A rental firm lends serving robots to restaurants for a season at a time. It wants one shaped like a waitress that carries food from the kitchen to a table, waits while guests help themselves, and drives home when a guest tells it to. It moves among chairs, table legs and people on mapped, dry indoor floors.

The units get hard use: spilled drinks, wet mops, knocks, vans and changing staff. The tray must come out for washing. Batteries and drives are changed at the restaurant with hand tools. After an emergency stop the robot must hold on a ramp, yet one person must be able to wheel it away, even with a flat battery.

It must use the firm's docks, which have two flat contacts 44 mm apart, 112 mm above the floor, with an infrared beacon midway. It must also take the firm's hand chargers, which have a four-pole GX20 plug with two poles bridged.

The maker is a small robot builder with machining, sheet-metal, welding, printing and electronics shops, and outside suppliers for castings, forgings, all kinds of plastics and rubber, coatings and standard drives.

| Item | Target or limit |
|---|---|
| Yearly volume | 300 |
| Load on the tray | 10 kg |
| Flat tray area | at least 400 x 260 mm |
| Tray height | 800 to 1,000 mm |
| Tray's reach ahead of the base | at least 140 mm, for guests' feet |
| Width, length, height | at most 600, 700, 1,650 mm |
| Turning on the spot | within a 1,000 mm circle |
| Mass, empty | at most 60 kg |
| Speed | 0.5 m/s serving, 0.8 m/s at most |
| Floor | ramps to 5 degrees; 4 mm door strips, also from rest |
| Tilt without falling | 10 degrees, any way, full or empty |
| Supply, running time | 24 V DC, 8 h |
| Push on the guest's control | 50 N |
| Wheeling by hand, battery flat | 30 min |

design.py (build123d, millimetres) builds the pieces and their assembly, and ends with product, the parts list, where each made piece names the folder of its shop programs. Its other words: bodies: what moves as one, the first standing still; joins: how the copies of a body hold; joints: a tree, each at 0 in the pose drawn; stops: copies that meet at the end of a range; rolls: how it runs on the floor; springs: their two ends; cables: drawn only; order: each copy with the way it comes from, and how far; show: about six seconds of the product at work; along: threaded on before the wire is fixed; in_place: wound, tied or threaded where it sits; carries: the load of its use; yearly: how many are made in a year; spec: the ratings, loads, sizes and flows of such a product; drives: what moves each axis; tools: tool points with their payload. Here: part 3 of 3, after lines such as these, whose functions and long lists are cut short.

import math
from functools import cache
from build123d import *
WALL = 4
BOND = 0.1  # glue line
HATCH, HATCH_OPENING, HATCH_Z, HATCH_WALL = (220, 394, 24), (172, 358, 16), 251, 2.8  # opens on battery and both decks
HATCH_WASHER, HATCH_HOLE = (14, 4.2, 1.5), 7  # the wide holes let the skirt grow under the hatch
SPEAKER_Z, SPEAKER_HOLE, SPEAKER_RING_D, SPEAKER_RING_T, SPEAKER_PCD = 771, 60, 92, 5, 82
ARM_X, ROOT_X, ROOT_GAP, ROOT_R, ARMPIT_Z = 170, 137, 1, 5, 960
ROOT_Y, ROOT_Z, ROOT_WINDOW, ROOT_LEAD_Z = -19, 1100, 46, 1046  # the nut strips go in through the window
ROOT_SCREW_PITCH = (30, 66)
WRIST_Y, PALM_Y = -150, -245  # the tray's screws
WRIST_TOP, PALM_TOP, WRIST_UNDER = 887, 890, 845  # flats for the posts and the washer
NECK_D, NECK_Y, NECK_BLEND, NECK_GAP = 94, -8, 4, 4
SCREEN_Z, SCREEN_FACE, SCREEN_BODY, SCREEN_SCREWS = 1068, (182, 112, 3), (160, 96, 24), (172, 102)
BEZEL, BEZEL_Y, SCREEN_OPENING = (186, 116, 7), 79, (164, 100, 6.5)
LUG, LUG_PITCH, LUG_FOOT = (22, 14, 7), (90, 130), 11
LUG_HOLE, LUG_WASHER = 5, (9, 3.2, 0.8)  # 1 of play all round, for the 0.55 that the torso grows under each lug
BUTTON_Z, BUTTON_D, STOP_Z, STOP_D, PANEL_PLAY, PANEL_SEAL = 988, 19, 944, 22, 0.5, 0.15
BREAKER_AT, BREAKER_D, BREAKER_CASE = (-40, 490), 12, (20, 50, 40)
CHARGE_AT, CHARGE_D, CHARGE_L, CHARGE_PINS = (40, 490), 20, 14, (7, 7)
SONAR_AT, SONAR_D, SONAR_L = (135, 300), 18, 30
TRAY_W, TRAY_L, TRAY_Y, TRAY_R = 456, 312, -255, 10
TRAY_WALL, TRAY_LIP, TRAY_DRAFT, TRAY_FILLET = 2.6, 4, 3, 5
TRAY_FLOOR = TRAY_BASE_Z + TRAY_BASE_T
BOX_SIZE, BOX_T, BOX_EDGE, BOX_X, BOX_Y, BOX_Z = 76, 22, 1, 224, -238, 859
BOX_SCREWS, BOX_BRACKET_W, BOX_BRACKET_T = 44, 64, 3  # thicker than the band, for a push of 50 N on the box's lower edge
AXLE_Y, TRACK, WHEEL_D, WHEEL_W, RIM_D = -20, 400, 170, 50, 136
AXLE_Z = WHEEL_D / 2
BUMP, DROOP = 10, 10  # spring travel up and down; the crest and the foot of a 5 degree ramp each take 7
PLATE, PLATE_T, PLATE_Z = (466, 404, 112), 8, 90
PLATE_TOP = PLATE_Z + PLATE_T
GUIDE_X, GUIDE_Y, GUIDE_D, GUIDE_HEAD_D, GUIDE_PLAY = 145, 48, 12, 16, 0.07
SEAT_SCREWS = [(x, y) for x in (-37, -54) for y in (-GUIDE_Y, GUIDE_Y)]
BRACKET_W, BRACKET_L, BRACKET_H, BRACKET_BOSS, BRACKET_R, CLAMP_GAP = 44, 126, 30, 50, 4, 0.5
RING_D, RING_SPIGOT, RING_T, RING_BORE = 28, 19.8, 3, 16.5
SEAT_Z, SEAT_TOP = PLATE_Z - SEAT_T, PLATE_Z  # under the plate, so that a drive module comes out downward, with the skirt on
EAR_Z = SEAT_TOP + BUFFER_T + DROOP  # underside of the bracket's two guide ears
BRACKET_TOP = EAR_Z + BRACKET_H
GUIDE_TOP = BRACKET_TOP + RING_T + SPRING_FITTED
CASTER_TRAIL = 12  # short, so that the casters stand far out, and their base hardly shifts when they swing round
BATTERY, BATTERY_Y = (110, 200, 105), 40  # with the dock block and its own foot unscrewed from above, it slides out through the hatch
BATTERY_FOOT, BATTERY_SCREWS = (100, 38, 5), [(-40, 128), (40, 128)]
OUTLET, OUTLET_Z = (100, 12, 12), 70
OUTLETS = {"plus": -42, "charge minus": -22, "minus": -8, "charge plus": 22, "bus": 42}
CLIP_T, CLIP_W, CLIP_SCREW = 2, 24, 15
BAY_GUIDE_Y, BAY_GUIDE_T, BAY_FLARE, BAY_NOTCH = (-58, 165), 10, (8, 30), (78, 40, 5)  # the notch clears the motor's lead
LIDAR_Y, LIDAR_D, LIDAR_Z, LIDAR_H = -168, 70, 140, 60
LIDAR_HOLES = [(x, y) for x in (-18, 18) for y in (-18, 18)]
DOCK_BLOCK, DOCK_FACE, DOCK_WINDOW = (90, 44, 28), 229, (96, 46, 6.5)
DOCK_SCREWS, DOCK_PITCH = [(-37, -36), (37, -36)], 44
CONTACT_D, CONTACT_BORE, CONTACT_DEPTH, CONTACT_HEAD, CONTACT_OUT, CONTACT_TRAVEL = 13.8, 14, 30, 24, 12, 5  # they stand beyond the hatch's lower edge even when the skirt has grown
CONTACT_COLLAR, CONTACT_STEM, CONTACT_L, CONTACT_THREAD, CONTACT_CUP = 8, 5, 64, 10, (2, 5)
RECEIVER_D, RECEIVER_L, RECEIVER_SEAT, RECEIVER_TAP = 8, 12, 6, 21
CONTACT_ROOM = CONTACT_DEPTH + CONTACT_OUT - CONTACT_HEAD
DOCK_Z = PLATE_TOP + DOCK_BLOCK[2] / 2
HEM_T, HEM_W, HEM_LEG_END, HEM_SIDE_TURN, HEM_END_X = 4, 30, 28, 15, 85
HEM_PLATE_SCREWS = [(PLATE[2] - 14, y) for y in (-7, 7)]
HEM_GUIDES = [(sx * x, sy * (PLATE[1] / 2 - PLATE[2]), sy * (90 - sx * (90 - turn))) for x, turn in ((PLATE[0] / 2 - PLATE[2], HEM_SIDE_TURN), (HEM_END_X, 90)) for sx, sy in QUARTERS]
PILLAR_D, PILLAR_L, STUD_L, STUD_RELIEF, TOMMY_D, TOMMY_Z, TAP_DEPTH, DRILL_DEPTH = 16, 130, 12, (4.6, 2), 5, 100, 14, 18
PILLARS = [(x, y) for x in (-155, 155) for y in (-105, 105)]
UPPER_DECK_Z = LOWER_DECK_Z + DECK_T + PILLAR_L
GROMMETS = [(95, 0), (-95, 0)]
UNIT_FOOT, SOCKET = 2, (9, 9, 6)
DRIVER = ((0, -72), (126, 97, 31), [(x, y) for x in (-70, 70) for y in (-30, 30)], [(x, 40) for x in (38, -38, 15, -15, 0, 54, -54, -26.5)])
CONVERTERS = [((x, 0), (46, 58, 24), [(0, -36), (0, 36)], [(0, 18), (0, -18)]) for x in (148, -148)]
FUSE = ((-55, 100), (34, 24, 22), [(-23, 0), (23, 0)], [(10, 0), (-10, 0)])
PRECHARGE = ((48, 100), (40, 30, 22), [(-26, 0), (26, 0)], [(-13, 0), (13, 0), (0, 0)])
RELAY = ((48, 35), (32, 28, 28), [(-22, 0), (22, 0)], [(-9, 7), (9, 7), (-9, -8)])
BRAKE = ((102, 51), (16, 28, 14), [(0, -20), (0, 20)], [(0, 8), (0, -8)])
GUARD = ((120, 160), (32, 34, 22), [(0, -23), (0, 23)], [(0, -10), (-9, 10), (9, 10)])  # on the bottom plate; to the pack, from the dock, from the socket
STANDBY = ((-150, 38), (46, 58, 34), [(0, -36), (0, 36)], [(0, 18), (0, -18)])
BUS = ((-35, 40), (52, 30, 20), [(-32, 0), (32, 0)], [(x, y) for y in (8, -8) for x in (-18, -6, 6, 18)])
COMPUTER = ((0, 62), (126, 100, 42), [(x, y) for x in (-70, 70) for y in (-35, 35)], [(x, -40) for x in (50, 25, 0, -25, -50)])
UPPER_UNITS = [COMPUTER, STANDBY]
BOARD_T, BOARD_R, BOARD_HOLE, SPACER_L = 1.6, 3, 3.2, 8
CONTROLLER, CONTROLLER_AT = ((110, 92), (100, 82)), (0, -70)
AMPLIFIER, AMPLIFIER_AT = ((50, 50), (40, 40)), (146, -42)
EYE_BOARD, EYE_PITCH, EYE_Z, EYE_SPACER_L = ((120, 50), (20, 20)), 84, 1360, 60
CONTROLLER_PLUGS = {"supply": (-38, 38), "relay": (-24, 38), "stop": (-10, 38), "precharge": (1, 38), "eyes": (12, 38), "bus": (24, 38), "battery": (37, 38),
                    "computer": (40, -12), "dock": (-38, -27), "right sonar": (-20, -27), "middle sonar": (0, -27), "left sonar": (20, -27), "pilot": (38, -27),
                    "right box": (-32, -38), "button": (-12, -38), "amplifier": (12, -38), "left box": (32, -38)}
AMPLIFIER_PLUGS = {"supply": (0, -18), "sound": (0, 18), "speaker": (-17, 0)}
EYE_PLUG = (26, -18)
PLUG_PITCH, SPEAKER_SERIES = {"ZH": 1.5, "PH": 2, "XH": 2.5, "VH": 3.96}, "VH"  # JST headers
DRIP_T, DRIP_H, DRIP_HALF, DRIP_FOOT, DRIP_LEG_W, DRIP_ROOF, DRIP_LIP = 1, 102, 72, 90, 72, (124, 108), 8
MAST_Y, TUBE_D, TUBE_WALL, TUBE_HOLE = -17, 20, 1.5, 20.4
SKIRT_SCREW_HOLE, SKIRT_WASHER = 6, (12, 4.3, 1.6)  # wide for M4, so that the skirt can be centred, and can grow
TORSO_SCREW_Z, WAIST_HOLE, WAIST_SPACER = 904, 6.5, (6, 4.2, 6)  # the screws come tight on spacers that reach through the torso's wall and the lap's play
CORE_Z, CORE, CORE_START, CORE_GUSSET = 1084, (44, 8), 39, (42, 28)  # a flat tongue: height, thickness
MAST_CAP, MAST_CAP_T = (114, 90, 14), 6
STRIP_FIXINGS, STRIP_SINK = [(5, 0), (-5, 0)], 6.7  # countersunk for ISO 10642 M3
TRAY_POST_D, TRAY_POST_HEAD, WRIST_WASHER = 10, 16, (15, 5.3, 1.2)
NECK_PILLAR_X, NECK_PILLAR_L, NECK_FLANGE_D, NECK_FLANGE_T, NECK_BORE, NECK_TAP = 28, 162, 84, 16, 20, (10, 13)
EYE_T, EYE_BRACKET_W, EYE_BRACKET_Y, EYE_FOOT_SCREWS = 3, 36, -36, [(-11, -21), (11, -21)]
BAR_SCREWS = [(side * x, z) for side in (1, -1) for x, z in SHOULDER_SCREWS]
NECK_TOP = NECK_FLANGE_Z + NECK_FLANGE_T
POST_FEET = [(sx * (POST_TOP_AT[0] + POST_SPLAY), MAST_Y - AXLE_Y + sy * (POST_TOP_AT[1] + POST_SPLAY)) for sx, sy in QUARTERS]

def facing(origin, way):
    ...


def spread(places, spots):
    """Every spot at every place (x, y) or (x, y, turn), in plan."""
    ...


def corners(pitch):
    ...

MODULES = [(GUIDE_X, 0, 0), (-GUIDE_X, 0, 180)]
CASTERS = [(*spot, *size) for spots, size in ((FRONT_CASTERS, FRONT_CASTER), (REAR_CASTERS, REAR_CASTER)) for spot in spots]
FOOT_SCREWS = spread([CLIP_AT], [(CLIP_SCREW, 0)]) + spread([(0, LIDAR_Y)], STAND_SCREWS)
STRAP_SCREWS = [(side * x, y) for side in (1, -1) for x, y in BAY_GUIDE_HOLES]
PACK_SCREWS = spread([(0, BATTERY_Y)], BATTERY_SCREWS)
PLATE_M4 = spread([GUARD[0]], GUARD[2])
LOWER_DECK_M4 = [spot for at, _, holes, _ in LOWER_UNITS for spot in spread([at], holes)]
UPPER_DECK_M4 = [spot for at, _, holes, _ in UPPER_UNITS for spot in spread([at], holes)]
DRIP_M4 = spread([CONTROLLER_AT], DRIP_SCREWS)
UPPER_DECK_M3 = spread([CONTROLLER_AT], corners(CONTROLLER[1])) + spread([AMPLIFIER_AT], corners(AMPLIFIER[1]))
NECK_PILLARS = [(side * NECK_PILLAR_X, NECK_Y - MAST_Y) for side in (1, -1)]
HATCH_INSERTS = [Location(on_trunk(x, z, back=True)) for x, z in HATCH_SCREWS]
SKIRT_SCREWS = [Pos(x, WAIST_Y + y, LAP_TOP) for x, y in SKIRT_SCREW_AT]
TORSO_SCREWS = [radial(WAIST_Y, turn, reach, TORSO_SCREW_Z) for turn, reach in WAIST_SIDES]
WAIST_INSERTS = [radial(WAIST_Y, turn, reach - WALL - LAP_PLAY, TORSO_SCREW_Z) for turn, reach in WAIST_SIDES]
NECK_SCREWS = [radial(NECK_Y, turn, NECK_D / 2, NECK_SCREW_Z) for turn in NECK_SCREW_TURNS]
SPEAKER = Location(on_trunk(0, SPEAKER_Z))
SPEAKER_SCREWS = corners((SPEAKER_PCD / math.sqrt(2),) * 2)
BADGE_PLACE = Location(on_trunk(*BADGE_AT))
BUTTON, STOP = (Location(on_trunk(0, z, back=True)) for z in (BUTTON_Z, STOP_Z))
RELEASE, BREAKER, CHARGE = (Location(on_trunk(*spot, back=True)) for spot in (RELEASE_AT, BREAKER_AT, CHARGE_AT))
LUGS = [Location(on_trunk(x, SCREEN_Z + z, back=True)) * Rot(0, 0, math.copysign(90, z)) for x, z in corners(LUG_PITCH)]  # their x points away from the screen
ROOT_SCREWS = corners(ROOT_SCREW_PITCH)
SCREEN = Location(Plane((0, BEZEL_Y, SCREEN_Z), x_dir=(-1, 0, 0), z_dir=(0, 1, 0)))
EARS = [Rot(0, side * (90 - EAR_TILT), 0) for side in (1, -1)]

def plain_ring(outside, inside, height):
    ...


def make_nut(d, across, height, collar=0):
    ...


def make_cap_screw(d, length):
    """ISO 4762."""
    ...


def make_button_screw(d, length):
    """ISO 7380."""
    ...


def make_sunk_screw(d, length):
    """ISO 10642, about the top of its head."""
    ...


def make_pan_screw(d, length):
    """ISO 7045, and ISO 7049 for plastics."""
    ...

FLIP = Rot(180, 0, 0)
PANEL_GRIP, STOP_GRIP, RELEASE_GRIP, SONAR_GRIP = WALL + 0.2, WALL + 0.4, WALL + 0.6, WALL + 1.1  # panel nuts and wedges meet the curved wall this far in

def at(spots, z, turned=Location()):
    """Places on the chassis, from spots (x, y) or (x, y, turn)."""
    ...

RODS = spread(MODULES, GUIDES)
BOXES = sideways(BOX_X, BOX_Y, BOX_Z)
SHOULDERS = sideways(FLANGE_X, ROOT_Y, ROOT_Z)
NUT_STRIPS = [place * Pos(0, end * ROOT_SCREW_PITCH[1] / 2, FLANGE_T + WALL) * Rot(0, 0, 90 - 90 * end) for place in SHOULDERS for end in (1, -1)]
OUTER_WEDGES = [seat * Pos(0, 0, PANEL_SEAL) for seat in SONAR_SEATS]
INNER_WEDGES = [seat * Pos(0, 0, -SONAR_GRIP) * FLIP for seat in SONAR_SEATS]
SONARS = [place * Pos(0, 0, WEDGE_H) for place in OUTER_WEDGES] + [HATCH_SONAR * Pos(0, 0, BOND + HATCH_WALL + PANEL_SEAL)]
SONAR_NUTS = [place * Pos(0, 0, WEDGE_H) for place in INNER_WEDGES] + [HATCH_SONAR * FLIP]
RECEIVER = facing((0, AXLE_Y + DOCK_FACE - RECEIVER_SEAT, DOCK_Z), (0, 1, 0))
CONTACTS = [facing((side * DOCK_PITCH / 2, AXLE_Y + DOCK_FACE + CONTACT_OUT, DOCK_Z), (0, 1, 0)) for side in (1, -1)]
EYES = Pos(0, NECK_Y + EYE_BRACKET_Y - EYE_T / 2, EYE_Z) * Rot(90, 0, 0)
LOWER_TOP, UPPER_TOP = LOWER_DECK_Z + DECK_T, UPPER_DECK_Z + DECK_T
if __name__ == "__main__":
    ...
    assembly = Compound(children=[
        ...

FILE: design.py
        *[place * make_cap_screw(6, 20) for place in at(spread(MODULES, SEAT_SCREWS), SEAT_Z, FLIP)],  # Seat screw
        *[place * make_cap_screw(5, 8) for place in at(FOOT_SCREWS, PLATE_TOP + CLIP_T)],  # Foot screw
        *[place * make_cap_screw(5, 18) for place in at(STRAP_SCREWS, PLATE_TOP + BAY_GUIDE_T + CLIP_T)],  # Strap screw
        *[place * make_cap_screw(5, 12) for place in at(PACK_SCREWS, PLATE_TOP + BATTERY_FOOT[2])],  # Battery screw
        *[place * make_cap_screw(3, 8) for place in at(spread([(0, LIDAR_Y)], LIDAR_HOLES), LIDAR_Z - CLIP_T, FLIP)],  # Lidar screw
        *[place * make_cap_screw(4, 6) for place in at(LOWER_DECK_M4, LOWER_TOP + UNIT_FOOT) + at(UPPER_DECK_M4, UPPER_TOP + UNIT_FOOT)],  # Unit screw
        *[place * make_cap_screw(4, 6) for place in at(DRIP_M4, UPPER_TOP + DRIP_T)],  # Cover screw
        *[place * make_cap_screw(4, 8) for place in at(PLATE_M4, PLATE_TOP + UNIT_FOOT)],  # Guard screw
        *[place * make_cap_screw(6, 12) for place in at(PILLARS, UPPER_TOP)],  # Deck screw
        *[place * make_pan_screw(3, 6) for place in at(UPPER_DECK_M3, UPPER_TOP + SPACER_L + BOARD_T)],  # Board screw
        *[EYES * Pos(*spot, EYE_SPACER_L + BOARD_T) * make_pan_screw(3, 6) for spot in corners(EYE_BOARD[1])],  # Board screw
        *[place * make_cap_screw(8, 20) for place in at(POST_FEET, PLATE_Z, FLIP)],  # Mast screw
        *[place * make_cap_screw(5, 10) for place in at(spread(HEM_GUIDES, HEM_PLATE_SCREWS), PLATE_TOP + HEM_T)],  # Bracket screw
        *[place * Pos(0, 0, BOND + HATCH_WALL) * plain_ring(*HATCH_WASHER) for place in HATCH_INSERTS],  # Hatch washer
        *[place * Pos(0, 0, BOND + HATCH_WALL + 0.9 * HATCH_WASHER[2]) * make_button_screw(4, 10) for place in HATCH_INSERTS],  # Hatch screw
        *[place * make_cap_screw(5, 35) for place in at(spread([(0, DOCK_FACE)], DOCK_SCREWS), PLATE_TOP + DOCK_BLOCK[2])],  # Dock screw
        *[place * plain_ring(*SKIRT_WASHER) for place in SKIRT_SCREWS],  # Skirt washer
        *[place * Pos(0, 0, SKIRT_WASHER[2]) * make_cap_screw(4, 10) for place in SKIRT_SCREWS],  # Skirt screw
        *[place * plain_ring(*WAIST_SPACER) for place in WAIST_INSERTS],  # Waist spacer
        *[place * Pos(0, 0, WAIST_SPACER[2]) * make_button_screw(4, 10) for place in WAIST_INSERTS],  # Waist screw
        *[place * Pos(0, 0, LUG[2]) * plain_ring(*LUG_WASHER) for place in LUGS],  # Bezel washer
        *[place * Pos(0, 0, LUG[2] + LUG_WASHER[2]) * make_button_screw(3, 12) for place in LUGS],  # Bezel screw
        *[place * make_button_screw(5, 12) for place in NECK_SCREWS],  # Head screw
        *[facing((x, ROOT_Y + CORE[1] / 2, CORE_Z + z), (0, 1, 0)) * make_cap_screw(8, 16) for x, z in BAR_SCREWS],  # Shoulder screw
        *[place * Pos(*spot) * FLIP * make_cap_screw(6, 16) for place in SHOULDERS for spot in ROOT_SCREWS],  # Root screw
        *[place * Pos(*spot, -WALL) * FLIP * make_sunk_screw(3, 10) for place in NUT_STRIPS for spot in STRIP_FIXINGS],  # Strip screw
        *[Pos(x, MAST_Y + y, NECK_TOP) * make_cap_screw(6, 25) for x, y in NECK_PILLARS],  # Neck screw
        *[Pos(x, NECK_Y + y, NECK_TOP + EYE_T) * make_cap_screw(4, 10) for x, y in EYE_FOOT_SCREWS],  # Eye screw
        *[SPEAKER * Pos(*spot, SPEAKER_RING_T) * make_pan_screw(2.2, 13) for spot in SPEAKER_SCREWS],  # Speaker screw
        *[SCREEN * Pos(*spot, SCREEN_FACE[2]) * make_pan_screw(2.9, 13) for spot in corners(SCREEN_SCREWS)],  # Screen screw
        *[place * Pos(0, end * BOX_SCREWS / 2, -BOX_BRACKET_T) * FLIP * make_cap_screw(3, 8) for place in BOXES for end in (1, -1)],  # Box screw
        *[Pos(side * ARM_X, PALM_Y, TRAY_FLOOR) * make_sunk_screw(5, 20) for side in (1, -1)],  # Palm screw
        *[Pos(side * ARM_X, WRIST_Y, TRAY_FLOOR) * make_sunk_screw(5, 80) for side in (1, -1)],  # Wrist bolt
        *[Pos(side * ARM_X, WRIST_Y, WRIST_UNDER) * FLIP * plain_ring(*WRIST_WASHER) for side in (1, -1)],  # Wrist washer
        *[Pos(side * ARM_X, WRIST_Y, WRIST_UNDER - WRIST_WASHER[2]) * FLIP * make_nut(5, 8, 4.7, 6.2) for side in (1, -1)],  # Wrist nut
    ])


# ================================================================ wiring
def lead(d, colour, *way, start="frame"):
    """A cable in straight runs from corner to corner, with bends of four diameters' radius; it starts on the body named."""
    way = [Vector(corner) for corner in way]
    runs = [(b - a).normalized() for a, b in zip(way, way[1:])]
    through = [[start, way[0], runs[0]]]
    for corner, before, after in zip(way[1:], runs, runs[1:]):
        reach = 4 * d * math.tan(math.radians(before.get_angle(after) / 2))
        through += [["frame", corner - before * reach, before], ["frame", corner + after * reach, after]]
    for point in through[1:3]:
        point[0] = start
    return {"d": d, "finish": f"{colour} rubber", "through": through + [["frame", way[-1], runs[-1]]]}


def socket(unit, k, aside=0):
    (x, y), case, _, sockets = unit
    floor = UPPER_TOP if unit in UPPER_UNITS else PLATE_TOP if unit is GUARD else LOWER_TOP
    return x + sockets[k][0] + aside, AXLE_Y + y + sockets[k][1], floor + case[2] + SOCKET[2]


def plug(board_at, spot):
    return board_at[0] + spot[0], AXLE_Y + board_at[1] + spot[1], UPPER_TOP + SPACER_L + BOARD_T


def controller(name):
    return plug(CONTROLLER_AT, CONTROLLER_PLUGS[name])


def amplifier(name):
    return plug(AMPLIFIER_AT, AMPLIFIER_PLUGS[name])


def across(a, b, z):
    """Two corners: a level run at height z from over a to over b."""
    return (a[0], a[1], z), (b[0], b[1], z)


def hoop(d, colour, a, b, height, floor=LOWER_TOP):
    """Upright at both ends, and level at a height over a deck."""
    return lead(d, colour, a, *across(a, b, floor + height), b)


def riser(d, colour, a, low, hole, high, b, *rest):
    """Level over the lower deck, up through a grommet or past the edge, and level over the upper deck."""
    return lead(d, colour, a, *across(a, hole, LOWER_TOP + low), *across(hole, b, UPPER_TOP + high), *(rest or [b]))


def loom(d, a, height, lane, *rest):
    """From the upper deck up the middle of the mast."""
    return lead(d, "black", a, *across(a, (lane[0], MAST_Y + lane[1]), UPPER_TOP + height), *rest)


def behind(place, depth):
    return tuple((place * Pos(0, 0, -depth)).position)


def motor_lead(side, body, k):
    """Three phases, brake, Hall sensors, encoder and thermistor in one sheath; its arch over the deck takes the spring travel."""
    x = side * (GROMMETS[0][0] - 5)
    return lead(7, "black", (side * (GUIDE_X - BRACKET_W / 2), AXLE_Y, AXLE_Z), (x, AXLE_Y, AXLE_Z), *across((x, AXLE_Y), socket(DRIVER, k), LOWER_TOP + 103), socket(DRIVER, k), start=body)


def box_lead(side, name):
    """Up the mast, through the arm's root, down the hollow arm and out of the hand."""
    way = [(10, MAST_Y, 1020), (90, ROOT_Y, 1020), (115, ROOT_Y, ROOT_LEAD_Z), (ARM_X, ROOT_Y, ROOT_LEAD_Z), (ARM_X, ROOT_Y, 865), (ARM_X + 12, WRIST_Y, 865),
           (ARM_X + 12, BOX_Y, BOX_Z), (BOX_X - 4, BOX_Y, BOX_Z)]
    return loom(3, controller(name), 94, (side * 10, 0), *((side * x, y, z) for x, y, z in way))


def speaker_lead(side, colour):
    x, y, z = amplifier("speaker")
    pin, tag = (x + side * PLUG_PITCH[SPEAKER_SERIES] / 2, y, z), SPEAKER * Pos(side * 8, 0)
    return lead(2, colour, pin, *across(pin, behind(tag, 60), UPPER_TOP + 122 + 3 * side), behind(tag, 60), behind(tag, 30))


def outlet(name):
    """The charge leads plug into the battery's ledge from below, the others from above."""
    return OUTLETS[name], AXLE_Y + BATTERY_Y + (BATTERY[1] + OUTLET[1]) / 2, PLATE_TOP + OUTLET_Z + OUTLET[2] * ("charge" not in name)


def breaker_tag(side):
    return behind(BREAKER * Pos(side * 5, -BREAKER_CASE[1] / 2), PANEL_GRIP + BREAKER_CASE[2] / 2)


def charge_lead(side, colour, height, end):
    pin = CHARGE * Pos(side * CHARGE_PINS[0] / 2, -CHARGE_PINS[1] / 2)
    knee = behind(pin, CHARGE_L + 12)
    return lead(3, colour, behind(pin, CHARGE_L), knee, (knee[0] + 30, knee[1] + 20, LOWER_TOP), *across((knee[0] + 30, knee[1] + 20), end, PLATE_TOP + height), end)


def pilot_lead():
    """Two cores from the socket's pilot pins, over the computer and in under the drip cover."""
    pins, end = CHARGE * Pos(0, CHARGE_PINS[1] / 2), controller("pilot")
    knee = behind(pins, CHARGE_L + 26)
    return lead(3, "grey", behind(pins, CHARGE_L), knee, *across(knee, end, UPPER_TOP + 72), end)


def sonar_lead(k, name, side):
    """Round the drip cover's leg, and in at its front."""
    knee, end, z = behind(SONARS[k - 1], SONAR_L + 18), controller(f"{name} sonar"), UPPER_TOP + 46
    return lead(3, "grey", behind(SONARS[k - 1], SONAR_L), knee, *across(knee, (side * 120, -145), z), *across((end[0], -145), end, z), end)


def hatch_sonar_lead():
    """It is unplugged at the sensor when the hatch comes off."""
    knee, end = behind(SONARS[2], SONAR_L + 26), controller("middle sonar")
    return lead(3, "grey", behind(SONARS[2], SONAR_L), knee, *across((-20, knee[1]), end, UPPER_TOP + 88), end)


def contact_lead(k, colour, body, y, *rest):
    """Soldered into the cup in a contact's stem."""
    cup = behind(CONTACTS[k], CONTACT_L)
    return lead(3, colour, cup, (cup[0], y, DOCK_Z), *rest, start=body)


def copies(name, last, first=1):
    return [f"{name}-{k}" for k in range(first, last + 1)]


def put(names, way=None, travel=40):
    names = [names] if isinstance(names, str) else names
    return {"put": names, "from": list(way), "travel": travel} if way else {"put": names}


def each(name, places, first=1, travel=30):
    """Copies that each come in along the z of their place."""
    return [put(f"{name}-{k}", place.z_axis.direction, travel) for k, place in enumerate(places, first)]


UP, DOWN, FRONT, BACK = (0, 0, 1), (0, 0, -1), (0, -1, 0), (0, 1, 0)
SIDES = ((1, "left", 1), (2, "right", -1))  # number, name, sign of x


def hub_motor(k):
    return [f"Hub stator-{k}", f"Hub brake-{k}", f"Hub rotor-{k}", f"Tyre-{k}", *copies("Hub bearing", 2 * k, 2 * k - 1)]


def drive_module(k, name):
    pair = lambda piece, skip=0: copies(piece, 2 * k + skip, 2 * k - 1 + skip)
    return [
        {"group": f"{name} slide", "steps": [
            put(f"Wheel bracket-{k}"), put(pair("Sleeve"), UP), put(hub_motor(k), DOWN, 140), put(f"Shaft cap-{k}", DOWN, 90), put(copies("Clamp screw", 4 * k, 4 * k - 3), DOWN, 100)]},
        *({"group": f"rod {n}", "steps": [put(f"Guide rod-{n}"), put(f"Buffer-{n + 4}", DOWN, 80)]} for n in (2 * k - 1, 2 * k)),
        {"group": f"{name} module", "steps": [
            put(f"Guide seat-{k}"), put(pair("Buffer"), UP), put(f"@{name} slide", UP, 100), put(pair("Spring ring"), UP, 60),
            put(f"@rod {2 * k - 1}", UP, 100), put(f"@rod {2 * k}", UP, 100), put(pair("Rod screw"), DOWN, 100),
            put(pair("Wheel spring"), UP, 70), put(f"Cover plate-{k}", UP), put(pair("Rod screw", 4), UP)]},
        put(f"@{name} module", DOWN, 200),
    ]


def arm(k, name, side):
    out, inward = (side, 0, 0), (-side, 0, 0)
    strips = [step for n, end in ((2 * k - 1, 1), (2 * k, -1)) for step in (
        {"put": [f"Nut strip-{n}"], "path": [[0, 0, -end * ROOT_SCREW_PITCH[1] / 2], [-side * 40, 0, 0]]}, put(copies("Strip screw", 2 * n, 2 * n - 1), inward))]
    return [
        {"group": f"{name} core", "steps": [put(f"Arm flange-{k}"), put(f"Arm core-{k}", inward)]},
        {"group": f"{name} arm", "steps": [
            put(f"{name.title()} arm-1"), put(f"Palm insert-{k}", UP), *strips, put(f"@{name} core", inward), put(copies("Root screw", 4 * k, 4 * k - 3), inward, 120)]},
        put(f"@{name} arm", out, 120), put(copies("Shoulder screw", 3 * k, 3 * k - 2), BACK, 130),
    ]


def made(material, finish, *names, **more):
    return {name: {"folder": name.lower().replace(" ", "_"), "material": material, "finish": finish, **more} for name in names}


def bought(name, material, finish, grams, **more):
    return {"bought": name, "material": material, "finish": finish, "grams": grams, **more}


def thread(male, d, pitch, start, end, spot=(0, 0)):
    return {"male": male, "d": d, "pitch": pitch, "from": [*spot, start], "to": [*spot, end]}


HUB_MOTOR = "hub servo motor 6.5 inch, 24 V 150 W, 4 N m, with 1024-line encoder and spring-applied brake 3 N m"
CASTER, BIG_CASTER = "short-trail twin-wheel swivel castor 50 mm, 40 kg", "short-trail twin-wheel swivel castor 75 mm, 50 kg"
TOUCH_BOX = "lit touch exit switch 5 V 0.2 W"
WHITE, BLACK = "#f4f6f8 paint", "black paint"
CASTER_NAMES = ("front left", "front right", "rear left", "rear right")
CASTER_PARTS = [[f"{kind} {part}-{k}" for part in ("plate", "fork", "wheels")] for kind in ("Front caster", "Caster") for k in (1, 2)]

product = {
    "name": "Waitress robot",
    "yearly": 300,
    "pieces": {
        **made("PA6", WHITE, "Skirt", "Torso", "Head", "Left arm", "Right arm"),
        **made("ABS", WHITE, "Hatch", "Ear"),
        **made("resin", WHITE, "Name badge", "Sonar wedge"),
        **made("resin", BLACK, "Speaker ring", "Screen bezel"),
        **made("acrylic", "#0b0a10 plastic", "Visor"),
        **made("ABS", "black plastic", "Tray"),
        **made("aluminium 5052-H32", "#4a4646 paint", "Tray base", "Tray band", "Box bracket"),
        **made("aluminium 5052-H32", "aluminium", "Drip cover"),
        **made("aluminium 6061-T6", "aluminium", "Wheel bracket", "Guide seat", "Neck flange", "Lower deck", "Upper deck", "Wrist post", "Palm post"),
        **made("aluminium 6061-T6", "aluminium", "Bottom plate", threads=[thread(False, 6, 1, PLATE_T, 0, spot) for spot in PILLARS]),
        **made("aluminium 7075-T6", "aluminium", "Pillar", threads=[thread(True, 6, 1, -STUD_RELIEF[1], -STUD_L), thread(False, 6, 1, PILLAR_L, PILLAR_L - TAP_DEPTH)]),
        **made("aluminium 7075-T6", "aluminium", "Neck pillar", threads=[thread(True, 6, 1, -STUD_RELIEF[1], -STUD_L), thread(False, 6, 1, NECK_PILLAR_L, NECK_PILLAR_L - TAP_DEPTH)]),
        **made("stainless steel 303", "stainless steel", "Guide rod"),
        **made("phosphor bronze", "bronze", "Sleeve"),
        **made("acetal (POM)", "black plastic", "Spring ring", "Dock block", "Battery guide"),
        **made("stainless steel 304", "stainless steel", "Wheel spring", "Contact spring"),
        **made("brass C360", "nickel", "Dock contact"),
        **made("mild steel S235", "zinc steel", "Shaft cap", "Cover plate", "Battery clip", "Battery strap", "Hem bracket", "Nut strip", "Eye bracket"),

        **made("mild steel S235", BLACK, "Lidar stand", "Mast post", "Mast foot", "Shell ring", "Shoulder bar", "Arm core", "Arm flange", "Rear beam", "Counterweight"),
        **made("mild steel S235", BLACK, "Mast cap", threads=[thread(False, 6, 1, MAST_CAP_T, 0, spot) for spot in NECK_PILLARS]),
        **made("FR4", "green plastic", "Controller board", "Amplifier board", "Eye board"),
        "Hub stator": bought(HUB_MOTOR, "steel", "steel", 1400),
        "Hub rotor": bought(HUB_MOTOR, "aluminium", "dark grey paint", 1050),
        "Hub brake": bought(HUB_MOTOR, "steel", "steel", 340),
        "Hub bearing": bought(HUB_MOTOR, "steel", "steel", 18),
        "Tyre": bought(HUB_MOTOR, "rubber", "black rubber", 440),
        "Front caster plate": bought(BIG_CASTER, "steel", "zinc steel", 85),
        "Front caster fork": bought(BIG_CASTER, "zinc", BLACK, 130),
        "Front caster wheels": bought(BIG_CASTER, "PA6", "dark grey plastic", 155),
        "Caster plate": bought(CASTER, "steel", "zinc steel", 85),
        "Caster fork": bought(CASTER, "zinc", BLACK, 110),
        "Caster wheels": bought(CASTER, "PA6", "dark grey plastic", 75),
        "Battery": bought("lithium battery pack 24 V 15 Ah with protection (BMS), thermistor, CAN and mounting foot", "ABS", "blue plastic", 3600),
        "Standby pack": bought("NiMH standby pack 24 V 0.3 Ah with trickle charger, blocking diode and 1 A fuse", "ABS", "blue plastic", 180),
        "Lidar": bought("lidar scanner 25 m, 5 V 2 W", "PC", "black plastic", 200, threads=[thread(False, 3, 0.5, 0, 8, spot) for spot in LIDAR_HOLES]),
        "Motor driver": bought("dual servo driver 24 V 2 x 15 A, CAN, with enable input, brake outputs, diode-coupled brake release input and chopper", "aluminium", BLACK, 430),
        "Converter 12 V": bought("DC converter 24 V to 12 V 5 A", "aluminium", "aluminium", 120),
        "Converter 5 V": bought("DC converter 24 V to 5 V 3 A", "aluminium", "aluminium", 120),
        "Fuse": bought("fuse 30 A 32 V in its holder", "PA6", "black plastic", 40),
        "Breaker": bought("toggle circuit breaker and main switch 20 A 32 V", "PA6", "black plastic", 70, threads=[thread(True, BREAKER_D, 1, 0, 10)]),
        "Breaker nut": bought("panel nut M12x1", "brass", "nickel", 3, threads=[thread(False, BREAKER_D, 1, 0, 3)]),
        "Charge socket": bought("panel socket GX20, four poles, 10 A", "zinc", "nickel", 18, threads=[thread(True, CHARGE_D, 1, 0, -CHARGE_L)]),
        "Socket nut": bought("panel nut M20x1", "brass", "nickel", 4, threads=[thread(False, CHARGE_D, 1, 0, 3)]),
        "Sonar": bought("ultrasonic range sensor M18, 5 V 0.05 W", "ABS", "black plastic", 14, threads=[thread(True, SONAR_D, 1, 0, -SONAR_L)]),
        "Sonar nut": bought("panel nut M18x1", "PA6", "black plastic", 1, threads=[thread(False, SONAR_D, 1, 0, 4)]),
        "Dock receiver": bought("infrared beacon receiver M8, 5 V 0.01 W", "PC", "black plastic", 2, threads=[thread(True, RECEIVER_D, 1.25, 0, -RECEIVER_L)]),
        "Precharge relay": bought("precharge relay module 5 A 30 V with 22 ohm resistor, coil 5 V 0.4 W", "PBT", "black plastic", 35),
        "Relay": bought("power relay 50 A 30 V with mirror contact, coil 5 V 1.5 W", "PBT", "black plastic", 60),
        "Brake resistor": bought("aluminium-clad brake resistor 10 ohm, rated 25 W", "aluminium", "brass", 14),
        "Charge guard": bought("twin blocking diode module 2 x 10 A, each input with its own diode and 7.5 A fuse", "aluminium", BLACK, 50),
        "Terminal block": bought("terminal block, two rails, 40 A", "PA6", "grey plastic", 60),
        "Computer": bought("fanless computer 12 V 10 W with Wi-Fi", "aluminium", "dark grey paint", 650),
        "Screen": bought("touch screen 7 inch, 12 V 4 W", "ABS", "black plastic", 380),
        "Speaker": bought("speaker 8 ohm 3 W with waterproof cone and mesh grille", "steel", "#4c4f54 paint", 110),
        "Speaker seal": bought("polyurethane sealant, on primer", "rubber", "black rubber", 4),
        "Bezel gasket": bought("self-adhesive EPDM foam tape 6 x 3", "foam", "black rubber", 2),
        "Visor tape": bought("double-sided acrylic foam tape 6 x 0.8", "foam", "black rubber", 2.5),
        "Touch box": bought(TOUCH_BOX, "aluminium", "aluminium", 90, threads=[thread(False, 3, 0.5, 0, 8, (0, end * BOX_SCREWS / 2)) for end in (1, -1)]),
        "Touch face": bought(TOUCH_BOX, "acrylic", "black plastic", 15),
        "Power button": bought("lit push button 19 mm, 5 V", "stainless steel", "stainless steel", 25, threads=[thread(True, BUTTON_D, 1, 0, -16)]),
        "Release button": bought("momentary push button 19 mm, two poles, 24 V 2 A", "stainless steel", "stainless steel", 25, threads=[thread(True, BUTTON_D, 1, 0, -16)]),
        "Button nut": bought("panel nut M19x1", "brass", "nickel", 4, threads=[thread(False, BUTTON_D, 1, 0, 3)]),
        "Stop switch": bought("emergency stop switch 22 mm, latching, two normally closed contacts, 3 A", "PA6", "red plastic", 40, threads=[thread(True, STOP_D, 1, 0, -16)]),
        "Stop nut": bought("panel nut M22x1", "PA6", "black plastic", 2, threads=[thread(False, STOP_D, 1, 0, 5)]),
        "Scarf": bought("neck scarf", "fabric", "#a98a6c fabric", 25),
        "Buffer": bought("rubber washer 13 x 18 x 3", "rubber", "black rubber", 1),
        "Grommet": bought("cable grommet for a 32 mm hole", "rubber", "black rubber", 3),
        "Hatch washer": bought("rubber washer 4.2 x 14 x 1.5", "rubber", "white rubber", 0.3),
        "Wrist washer": bought("large washer M5, ISO 7093", "steel", "zinc steel", 1.5),
        "Skirt washer": bought("thick washer M4, DIN 7349", "steel", "zinc steel", 1.2),
        "Bezel washer": bought("large washer M3, ISO 7093", "steel", "blackened steel", 0.4),
        "Waist spacer": bought("round spacer 4.2 x 6 x 6", "brass", "nickel", 0.7),
        "Loom grommet": bought("cable grommet for a 40 mm hole", "rubber", "black rubber", 4),
        "Board spacer": bought("hexagon spacer M3x8, male and female", "brass", "brass", 2, threads=[thread(True, 3, 0.5, 0, -5), thread(False, 3, 0.5, SPACER_L, SPACER_L - 6)]),
        "Eye spacer": bought("hexagon spacer M3x60, male and female", "brass", "brass", 13, threads=[thread(True, 3, 0.5, 0, -5), thread(False, 3, 0.5, EYE_SPACER_L, EYE_SPACER_L - 6)]),
        **{name: {"bought": size} for name, size in {
            "Insert": "INSERT M4x4", "Palm insert": "INSERT M5x4", "Beam screw": "ISO4762 M8x20", "Weight screw": "ISO4762 M8x40",
            "Caster screw": "ISO4762 M5x10", "Clamp screw": "ISO4762 M6x20", "Rod screw": "ISO4762 M6x16", "Seat screw": "ISO4762 M6x20",
            "Foot screw": "ISO4762 M5x8", "Lidar screw": "ISO4762 M3x8", "Unit screw": "ISO4762 M4x6", "Deck screw": "ISO4762 M6x12", "Board screw": "ISO7045 M3x6",
            "Mast screw": "ISO4762 M8x20", "Bracket screw": "ISO4762 M5x10", "Hatch screw": "ISO7380 M4x10", "Dock screw": "ISO4762 M5x35",
            "Waist screw": "ISO7380 M4x10", "Skirt screw": "ISO4762 M4x10", "Head screw": "ISO7380 M5x12", "Guard screw": "ISO4762 M4x8", "Cover screw": "ISO4762 M4x6",
            "Strap screw": "ISO4762 M5x18", "Battery screw": "ISO4762 M5x12", "Strip screw": "ISO10642 M3x10", "Bezel insert": "INSERT M3x4", "Bezel screw": "ISO7380 M3x12",
            "Root screw": "ISO4762 M6x16", "Shoulder screw": "ISO4762 M8x16", "Neck screw": "ISO4762 M6x25", "Eye screw": "ISO4762 M4x10",
            "Speaker screw": "TAPPING 2.2x13", "Screen screw": "TAPPING 2.9x13", "Box screw": "ISO4762 M3x8", "Palm screw": "ISO10642 M5x20", "Wrist bolt": "ISO10642 M5x80",
            "Wrist nut": "ISO7040 M5", "Contact nut": "ISO7040 M5"}.items()},
    },
    "bodies": {
        "frame": ["Bottom plate-1"],
        **{f"{name} slide": [f"Wheel bracket-{k}", f"Shaft cap-{k}", *hub_motor(k)[:2], *copies("Sleeve", 2 * k, 2 * k - 1), *copies("Spring ring", 2 * k, 2 * k - 1),
                             *copies("Clamp screw", 4 * k, 4 * k - 3)] for k, name, _ in SIDES},
        **{f"{name} wheel": hub_motor(k)[2:] for k, name, _ in SIDES},
        **{f"{name} fork": [fork] for name, (_, fork, _) in zip(CASTER_NAMES, CASTER_PARTS)},
        **{f"{name} caster": [wheels] for name, (_, _, wheels) in zip(CASTER_NAMES, CASTER_PARTS)},
        **{f"{name} contact": [f"Dock contact-{k}", f"Contact nut-{k}"] for k, name, _ in SIDES},
    },
    "joins": [
        *([f"Sleeve-{n}", f"Wheel bracket-{(n + 1) // 2}", "press"] for n in range(1, 5)),
        *([f"Buffer-{n}", f"Guide seat-{(n + 1) // 2}", "glue"] for n in range(1, 5)),
        *([f"Buffer-{n + 4}", f"Guide rod-{n}", "glue"] for n in range(1, 5)),
        # The inserts are melted in with a hot tip
        *([name, "Skirt-1", "press"] for name in copies("Insert", len(HATCH_INSERTS + WAIST_INSERTS))),
        *([name, "Torso-1", "press"] for name in copies("Bezel insert", len(LUGS))),
        *([f"Palm insert-{k}", f"{name.title()} arm-1", "press"] for k, name, _ in SIDES),
        # Mast, shoulder bar and arm cores are MIG welded in jigs; the tray frame is TIG welded.
        *([f"Mast post-{n}", other, "weld"] for n in range(1, 5) for other in (f"Mast foot-{n}", "Shell ring-1", "Mast cap-1")),
        ["Shoulder bar-1", "Mast cap-1", "weld"],
        *([f"Arm core-{k}", f"Arm flange-{k}", "weld"] for k in (1, 2)),
        *([name, "Tray base-1", "weld"] for name in copies("Tray band", 2) + copies("Box bracket", 2)),
        ["Tray band-1", "Tray band-2", "weld"],  # both butt seams, welded through and dressed flush before coating
        *([name, "Head-1", "glue"] for name in copies("Ear", 2)),
        *(["Visor tape-1", name, "glue"] for name in ("Head-1", "Visor-1")),  # to reach the eye board, the tape is cut with a thread, and renewed
        *([name, "Torso-1", "glue"] for name in ("Bezel gasket-1", "Name badge-1")),
        *(["Speaker seal-1", name, "glue"] for name in ("Skirt-1", "Speaker-1")),
        ["Tray-1", "Tray base-1", "rests"],  # it lifts out for washing
        ["Scarf-1", "Torso-1", "rests"],
    ],
    "joints": [
        *({"name": f"{name} suspension", "type": "slide", "on": "frame", "moves": f"{name} slide", "at": [side * GUIDE_X, AXLE_Y, EAR_Z], "axis": UP, "range": [-DROOP, BUMP]}
          for _, name, side in SIDES),  # a wheel keeps its grip over door strips and dips, and at both ends of a ramp
        *({"name": f"{name} wheel", "type": "hinge", "on": f"{name} slide", "moves": f"{name} wheel", "at": [side * TRACK / 2, AXLE_Y, AXLE_Z], "axis": [1, 0, 0]}
          for _, name, side in SIDES),
        *({"name": f"{name} swivel", "type": "hinge", "on": "frame", "moves": f"{name} fork", "at": [x, AXLE_Y + y, z - 10], "axis": UP}
          for name, (x, y, _, z) in zip(CASTER_NAMES, CASTERS)),
        *({"name": f"{name} caster", "type": "hinge", "on": f"{name} fork", "moves": f"{name} caster", "at": [x, AXLE_Y + y + CASTER_TRAIL, d / 2], "axis": [1, 0, 0]}
          for name, (x, y, d, _) in zip(CASTER_NAMES, CASTERS)),
        *({"name": f"{name} contact", "type": "slide", "on": "frame", "moves": f"{name} contact", "at": behind(CONTACTS[k - 1], CONTACT_HEAD), "axis": FRONT, "range": [0, CONTACT_TRAVEL]}
          for k, name, _ in SIDES),
    ],
    "stops": [stop for k, name, _ in SIDES for stop in (
        {"joint": f"{name} suspension", "at": -DROOP, "between": [f"Wheel bracket-{k}", f"Buffer-{2 * k}"]},
        {"joint": f"{name} suspension", "at": BUMP, "between": [f"Sleeve-{2 * k}", f"Buffer-{2 * k + 4}"]},
        {"joint": f"{name} contact", "at": 0, "between": [f"Contact nut-{k}", "Dock block-1"]},
        {"joint": f"{name} contact", "at": CONTACT_TRAVEL, "between": [f"Dock contact-{k}", "Dock block-1"]})],
    "springs": [
        *({"copy": f"Wheel spring-{n}", "from": [f"{'left' if x > 0 else 'right'} slide", [x, AXLE_Y + y, BRACKET_TOP + RING_T]], "to": ["frame", [x, AXLE_Y + y, GUIDE_TOP]]}
          for n, (x, y) in enumerate(RODS, 1)),
        *({"copy": f"Contact spring-{k}", "from": ["frame", behind(CONTACTS[k - 1], CONTACT_HEAD + CONTACT_ROOM)], "to": [f"{name} contact", behind(CONTACTS[k - 1], CONTACT_HEAD)]}
          for k, name, _ in SIDES),
    ],
    # Direct drive: 540 degrees a second is 0.8 m/s.
    "drives": [{"joint": f"{name} wheel", "by": [f"Hub stator-{k}", f"Hub rotor-{k}"], "rated": 4, "peak": 10, "speed": 540, "brake": True} for k, name, _ in SIDES],
    "rolls": {"along": FRONT, "wheels": [[f"{name} wheel", f"Tyre-{k}"] for k, name, _ in SIDES] + [[f"{name} caster", parts[2]] for name, parts in zip(CASTER_NAMES, CASTER_PARTS)]},
    # It is meant for dry, level floors with door strips to 4 mm, and for ramps to 5 degrees; there a full robot pulls with 52 N, and its brakes hold 71 N.
    # It serves at 0.5 m/s, and goes down ramps at 0.25. The driver ramps at 0.5 m/s2 (30 N), and limits its braking torque to that of the brakes, 3 N m (71 N); the two never act together.
    # Its casters stay down to 97 N of braking forward with a full tray (79 N with the load 80 ahead of its middle), and to 85 N backing away empty.
    "tools": [{"on": "Tray-1", "at": [0, TRAY_Y, TRAY_FLOOR + TRAY_WALL], "payload_kg": 10}],
    "carries": [{"on": ["Tray-1"], "newtons": 100}],
    # 24 V, 14 A rated: battery, 30 A fuse, 20 A breaker, terminal block; leads of 4 mm2, and 2.5 mm2 to the converters.
    # The breaker in the skirt's back is the main switch, and cuts everything off. The power button tells the controller to wake the computer or shut it down.
    # Charging, 5 A: dock contacts and cable socket each have a fused blocking diode of their own before the pack's charge port, so neither the pack nor one inlet makes the other live.
    # The charger's plug bridges the socket's pilot pins. That holds both relays off on the controller board, and so the brakes on, as long as the plug is in, with or without current.
    # The pack reports charge, current and temperature by CAN; the controller knows by this that it has docked.
    # 24 V drives, 2 x 15 A for seconds: terminal block, relay, dual driver, and one sheathed lead to each hub motor with its encoder and its 4 W brake.
    # The precharge relay fills the driver's capacitors with 1.3 A at most before the relay closes. The brake resistor hangs on the driver's chopper.
    # 12 V, 5 A: its converter feeds the computer, which feeds and reads the screen and, by USB, the lidar.
    # 5 V, 3 A: its converter feeds the controller board, and through it the amplifier, eyes, touch boxes, power button, sonars, dock receiver and both relay coils.
    # One contact of the stop switch feeds both coils, the other the driver's enable input: either cuts the motors and lets the brakes fall in. The computer stays on.
    # The controller reads the relay's mirror contact, and does not start again if the relay has stuck.
    # To wheel it by hand: while the release button in its back is held, the standby pack lifts both brakes through the driver's release input, and feeds nothing else.
    # This works with the stop switch in, the breaker off or the battery flat, for 50 minutes; the terminal block keeps the standby pack charged.
    # On the boards each pin-out has a JST plug of its own, by series and ways: XH 2 for 5 V, XH 3 sensors and keys, XH 4 relay; VH 2 speaker, VH 3 stop switch;
    # PH 2 precharge, PH 3 CAN, PH 4 eyes; ZH 2 pilot, ZH 3 sound, ZH 4 computer. Their cores are 0.33 mm2, but 0.2 in leads with a PH plug, and 0.13 with a ZH.
    # The looms are tied to decks and mast, and have plugs at skirt, waist, shoulders and neck; ties and plugs are left out
    "cables": [
        hoop(4, "red", outlet("plus"), socket(FUSE, 0), 50),
        hoop(4, "red", socket(FUSE, 1), breaker_tag(1), 70),
        hoop(4, "red", breaker_tag(-1), socket(BUS, 3), 70),
        hoop(4, "red", socket(BUS, 2), socket(RELAY, 0), 80),
        hoop(4, "red", socket(RELAY, 1), socket(DRIVER, 2), 60),
        lead(4, "black", outlet("minus"), *across(outlet("minus"), (5, 50), LOWER_TOP + 50), (*socket(BUS, 7)[:2], LOWER_TOP + 50), socket(BUS, 7)),
        hoop(4, "black", socket(BUS, 6), socket(DRIVER, 3), 60),
        hoop(3, "red", socket(BUS, 1), socket(CONVERTERS[0], 0, 2), 94),
        hoop(3, "black", socket(BUS, 5), socket(CONVERTERS[0], 0, -2), 88),
        hoop(3, "red", socket(BUS, 0), socket(CONVERTERS[1], 0, -2), 54),
        hoop(3, "black", socket(BUS, 4), socket(CONVERTERS[1], 0, 2), 48),
        hoop(1.5, "green", socket(BUS, 4, -3), (BUS[0][0] + BUS[2][0][0], AXLE_Y + BUS[0][1], LOWER_TOP + UNIT_FOOT + 4), 36),  # ties the chassis to minus
        hoop(2, "red", socket(RELAY, 0, 3), socket(PRECHARGE, 0), 46),
        hoop(2, "red", socket(PRECHARGE, 1), socket(RELAY, 1, 3), 46),
        motor_lead(1, "left slide", 0),
        motor_lead(-1, "right slide", 1),
        hoop(2.5, "red", socket(DRIVER, 5, -2), socket(BRAKE, 0), 56),
        hoop(2.5, "black", socket(BRAKE, 1), socket(DRIVER, 5, 2), 50),
        contact_lead(0, "red", "left contact", 141, (60, 141, DOCK_Z), *across((60, 141), socket(GUARD, 1), PLATE_TOP + 44), socket(GUARD, 1)),
        hoop(3, "red", socket(GUARD, 0), outlet("charge plus"), 46, PLATE_TOP),
        contact_lead(1, "black", "right contact", outlet("charge minus")[1], outlet("charge minus")),
        charge_lead(-1, "red", 60, socket(GUARD, 2)),
        charge_lead(1, "black", 54, outlet("charge minus")),
        pilot_lead(),
        riser(1.5, "red", socket(BUS, 0, 3), 66, (-96, AXLE_Y + 10), 56, socket(STANDBY, 0, -2)),
        riser(1.5, "black", socket(BUS, 4, 3), 62, (-93, AXLE_Y + 10), 60, socket(STANDBY, 0, 2)),
        loom(3, socket(STANDBY, 1), 132, (-11, 7), (-11, MAST_Y + 7, 935), behind(RELEASE * Pos(0, -4), 66), behind(RELEASE * Pos(0, -4), 32)),
        riser(3, "black", socket(DRIVER, 7), 76, (99, AXLE_Y - 8), 136, (8, MAST_Y - 7), (8, MAST_Y - 7, 935), behind(RELEASE * Pos(0, 4), 78), behind(RELEASE * Pos(0, 4), 32)),
        riser(4, "grey", socket(CONVERTERS[0], 1), 78, (100, AXLE_Y + 4), 69, socket(COMPUTER, 0)),
        riser(4, "grey", socket(CONVERTERS[1], 1), 78, (-99, AXLE_Y - 7), 39, controller("supply")),
        riser(4, "grey", socket(RELAY, 2), 112, (-88, AXLE_Y + 4), 49, controller("relay")),
        riser(3, "grey", socket(PRECHARGE, 2), 112, (91, AXLE_Y + 7), 52, controller("precharge")),
        riser(3, "grey", socket(DRIVER, 4), 112, (92, AXLE_Y - 7), 39, controller("bus")),
        riser(3, "grey", outlet("bus"), 100, (70, 115), 58, controller("battery")),
        riser(3, "black", socket(DRIVER, 6), 114, (-91, AXLE_Y - 7), 100, (5, MAST_Y + 11), behind(STOP * Pos(-5, 0), 76), behind(STOP * Pos(-5, 0), 40)),
        lead(4, "grey", (0, AXLE_Y + LIDAR_Y + LIDAR_D / 2 + 5, LIDAR_Z + 10), (0, -110, LIDAR_Z + 10), (-74, -96, LIDAR_Z + 10), (-103, -45, LIDAR_Z + 10),
             (-102, AXLE_Y + 5, LIDAR_Z + 10), *across((-102, AXLE_Y + 5), socket(COMPUTER, 4), UPPER_TOP + 69), socket(COMPUTER, 4)),
        lead(3, "grey", behind(RECEIVER, RECEIVER_L), (0, 150, DOCK_Z), (0, 150, LOWER_TOP), (18, 115, UPPER_DECK_Z), *across((18, 115), controller("dock"), UPPER_TOP + 78), controller("dock")),
        *(sonar_lead(*side) for side in SIDES),
        hatch_sonar_lead(),
        hoop(3, "grey", controller("computer"), socket(COMPUTER, 2), 66, UPPER_TOP),
        lead(3, "grey", controller("amplifier"), *across(controller("amplifier"), (AMPLIFIER_AT[0], -154), UPPER_TOP + 34), (*amplifier("supply")[:2], UPPER_TOP + 34), amplifier("supply")),
        hoop(3, "grey", socket(COMPUTER, 1), amplifier("sound"), 82, UPPER_TOP),
        speaker_lead(-1, "red"),
        speaker_lead(1, "black"),
        loom(5, socket(COMPUTER, 3), 124, (0, -14), (0, MAST_Y - 14, 1035), (0, BEZEL_Y - SCREEN_BODY[2], 1035)),
        loom(3, controller("stop"), 74, (0, 14), behind(STOP, 76), behind(STOP, 40)),
        loom(3, controller("button"), 84, (-5, 8), behind(BUTTON, 80), behind(BUTTON, 32)),
        loom(3, controller("eyes"), 59, (4.5, 0), (4.5, MAST_Y, 1000), (4.5, NECK_Y, 1040), (4.5, NECK_Y, 1260), (EYE_PLUG[0], NECK_Y, 1300),
             (EYE_PLUG[0], NECK_Y, EYE_Z + EYE_PLUG[1]), (EYES * Pos(*EYE_PLUG, EYE_SPACER_L)).position),
        box_lead(1, "left box"),
        box_lead(-1, "right box"),
    ],
    # Screws into metal go in with medium threadlocker; the shaft caps' and arm roots' screws take 3 N m, the skirt's 0.8 and the bezel's 0.2.
    # The arms can be trued in their cores' holes: the shoulder screws are drawn tight once the tray frame has squared the hands.
    # For service tray, screen, arms, head, torso and skirt unscrew in that order; no bond is broken.
    "order": [
        put("Bottom plate-1"),
        put("Rear beam-1", DOWN), put(copies("Beam screw", 4), UP), put("Counterweight-1", DOWN), put(copies("Weight screw", 2), DOWN, 60),
        *(put(parts, DOWN, 60) for parts in CASTER_PARTS),
        put(copies("Caster screw", 16), DOWN, 90),
        *drive_module(1, "left"), *drive_module(2, "right"), put(copies("Seat screw", 8), DOWN, 110),
        put(copies("Hem bracket", 8), UP, 100), put(copies("Bracket screw", 16), UP),
        put("Battery clip-1", UP), put("Foot screw-1", UP, 60),
        put(copies("Battery guide", 2), UP), put(copies("Battery strap", 2), UP, 130), put(copies("Strap screw", 4), UP, 140),
        {"group": "scanner", "steps": [put("Lidar stand-1"), put("Lidar-1", UP), put(copies("Lidar screw", 4), DOWN, 90)]},
        put("@scanner", UP), put(copies("Foot screw", 5, 2), UP, 140),
        put("Charge guard-1", UP), put(copies("Guard screw", 2), UP), put(copies("Pillar", 4), UP),
        {"group": "lower deck", "steps": [
            put("Lower deck-1"), put(copies("Grommet", 2), UP),
            put([f"{name}-1" for name in ("Motor driver", "Converter 12 V", "Converter 5 V", "Fuse", "Precharge relay", "Relay", "Terminal block", "Brake resistor")], UP),
            put(copies("Unit screw", 18), UP, 60)]},
        put("@lower deck", UP), put(copies("Pillar", 8, 5), UP),
        {"group": "upper deck", "steps": [
            put("Upper deck-1"), put(copies("Grommet", 4, 3), UP), put(copies("Board spacer", 8), UP),
            put(["Computer-1", "Standby pack-1", "Controller board-1", "Amplifier board-1"], UP), put(copies("Unit screw", 24, 19) + copies("Board screw", 8), UP, 60)]},
        put("@upper deck", UP), put(copies("Deck screw", 4), UP),
        {"group": "mast", "steps": [put("Shell ring-1"), put(copies("Mast post", 4), DOWN, 240), put("Mast cap-1", UP), put("Shoulder bar-1", UP),
                                    put(copies("Mast foot", 4), DOWN), put("Loom grommet-1", DOWN, 800)]},
        put("@mast", UP, 330), put(copies("Mast screw", 4), DOWN, 100), put(copies("Neck pillar", 2), UP, 80),
        {"put": ["Drip cover-1"], "path": [[0, 0, 2], [0, -130, 0]]}, put(copies("Cover screw", 4), UP),
        {"group": "skirt", "steps": [
            put("Skirt-1"), *each("Insert", HATCH_INSERTS + WAIST_INSERTS), put("Breaker-1", -BREAKER.z_axis.direction), *each("Breaker nut", [BREAKER]),
            *each("Charge socket", [CHARGE]), put("Socket nut-1", -CHARGE.z_axis.direction),
            *each("Sonar wedge", OUTER_WEDGES), *each("Sonar", SONARS[:2], travel=40), *each("Sonar wedge", INNER_WEDGES, first=3), *each("Sonar nut", SONAR_NUTS[:2])]},
        put("@skirt", UP, 1200), put(copies("Skirt washer", 4), UP), put(copies("Skirt screw", 4), UP),
        put("Battery-1", BACK, 310), put(copies("Battery screw", 2), UP),
        {"group": "dock", "steps": [
            put("Dock block-1"), put("Dock receiver-1", BACK), put(copies("Contact spring", 2), BACK), put(copies("Dock contact", 2), BACK, 60), put(copies("Contact nut", 2), FRONT)]},
        put("@dock", BACK, 70), put(copies("Dock screw", 2), UP, 45),
        {"put": ["Speaker seal-1"], "in_place": "poured"},
        *each("Speaker", [SPEAKER], travel=50), *each("Speaker ring", [SPEAKER]), put(copies("Speaker screw", 4), SPEAKER.z_axis.direction),
        {"group": "torso", "steps": [
            put("Torso-1"), *each("Power button", [BUTTON], travel=50), put("Button nut-1", -BUTTON.z_axis.direction), *each("Stop switch", [STOP], travel=50),
            put("Stop nut-1", -STOP.z_axis.direction), *each("Release button", [RELEASE], travel=50), put("Button nut-2", -RELEASE.z_axis.direction),
            *each("Bezel insert", LUGS), put("Bezel gasket-1", BACK), put("Screen bezel-1", BACK), *each("Bezel washer", LUGS), *each("Bezel screw", LUGS),
            *each("Name badge", [BADGE_PLACE])]},
        put("@torso", UP, 340), *each("Waist spacer", TORSO_SCREWS), *each("Waist screw", TORSO_SCREWS),
        *(step for side in SIDES for step in arm(*side)),
        put("Neck flange-1", UP), put(copies("Neck screw", 2), UP), put("Eye bracket-1", UP), put(copies("Eye screw", 2), UP),
        put("Head-1", UP, 180), *each("Head screw", NECK_SCREWS),
        put(copies("Eye spacer", 4), FRONT, 130), put("Eye board-1", FRONT, 60), put(copies("Board screw", 12, 9), FRONT, 60),
        put("Visor tape-1", FRONT, 80), put("Visor-1", FRONT, 80), *each("Ear", EARS),
        {"group": "tray frame", "steps": [
            put("Tray base-1"), put("Tray band-1", FRONT, 170), put("Tray band-2", BACK, 170), put(copies("Box bracket", 2), DOWN),
            *(step for k, _, side in SIDES for step in (put([f"Touch box-{k}", f"Touch face-{k}"], (side, 0, 0)), put(copies("Box screw", 2 * k, 2 * k - 1), (-side, 0, 0))))]},
        put(copies("Wrist post", 2) + copies("Palm post", 2), UP, 60),
        {"put": ["@tray frame"], "path": [[0, 0, 5], [0, -250, 0]]},
        put(copies("Palm screw", 2) + copies("Wrist bolt", 2), UP, 100), put(copies("Wrist washer", 2), DOWN), put(copies("Wrist nut", 2), DOWN),
        put("Screen-1", BACK), put(copies("Screen screw", 4), BACK),
        {"put": ["Tray-1"], "path": [[0, 0, 22], [0, -330, 0]]},
        {"group": "hatch", "steps": [put("Hatch-1"), *each("Sonar", SONARS[2:], first=3, travel=40), *each("Sonar nut", SONAR_NUTS[2:], first=3)]},
        put("@hatch", BACK, 60), *each("Hatch washer", HATCH_INSERTS), *each("Hatch screw", HATCH_INSERTS),
        {"put": ["Scarf-1"], "in_place": "tied"},
    ],
    "show": [
        {"light": True, "seconds": 0.5},
        {"move": {"roll": 700}, "seconds": 2.3},
        {"move": {f"{name} swivel": 180 for name in CASTER_NAMES}, "seconds": 0.8},
        {"move": {"roll": 0}, "seconds": 2.3},
    ],
    "spec": {"size": [525, 632, 1492], "grams": 51000, "volts": 24, "run_hours": 8, "loads": [{"on": "Tray-1", "newtons": 100, "way": DOWN}]},
}
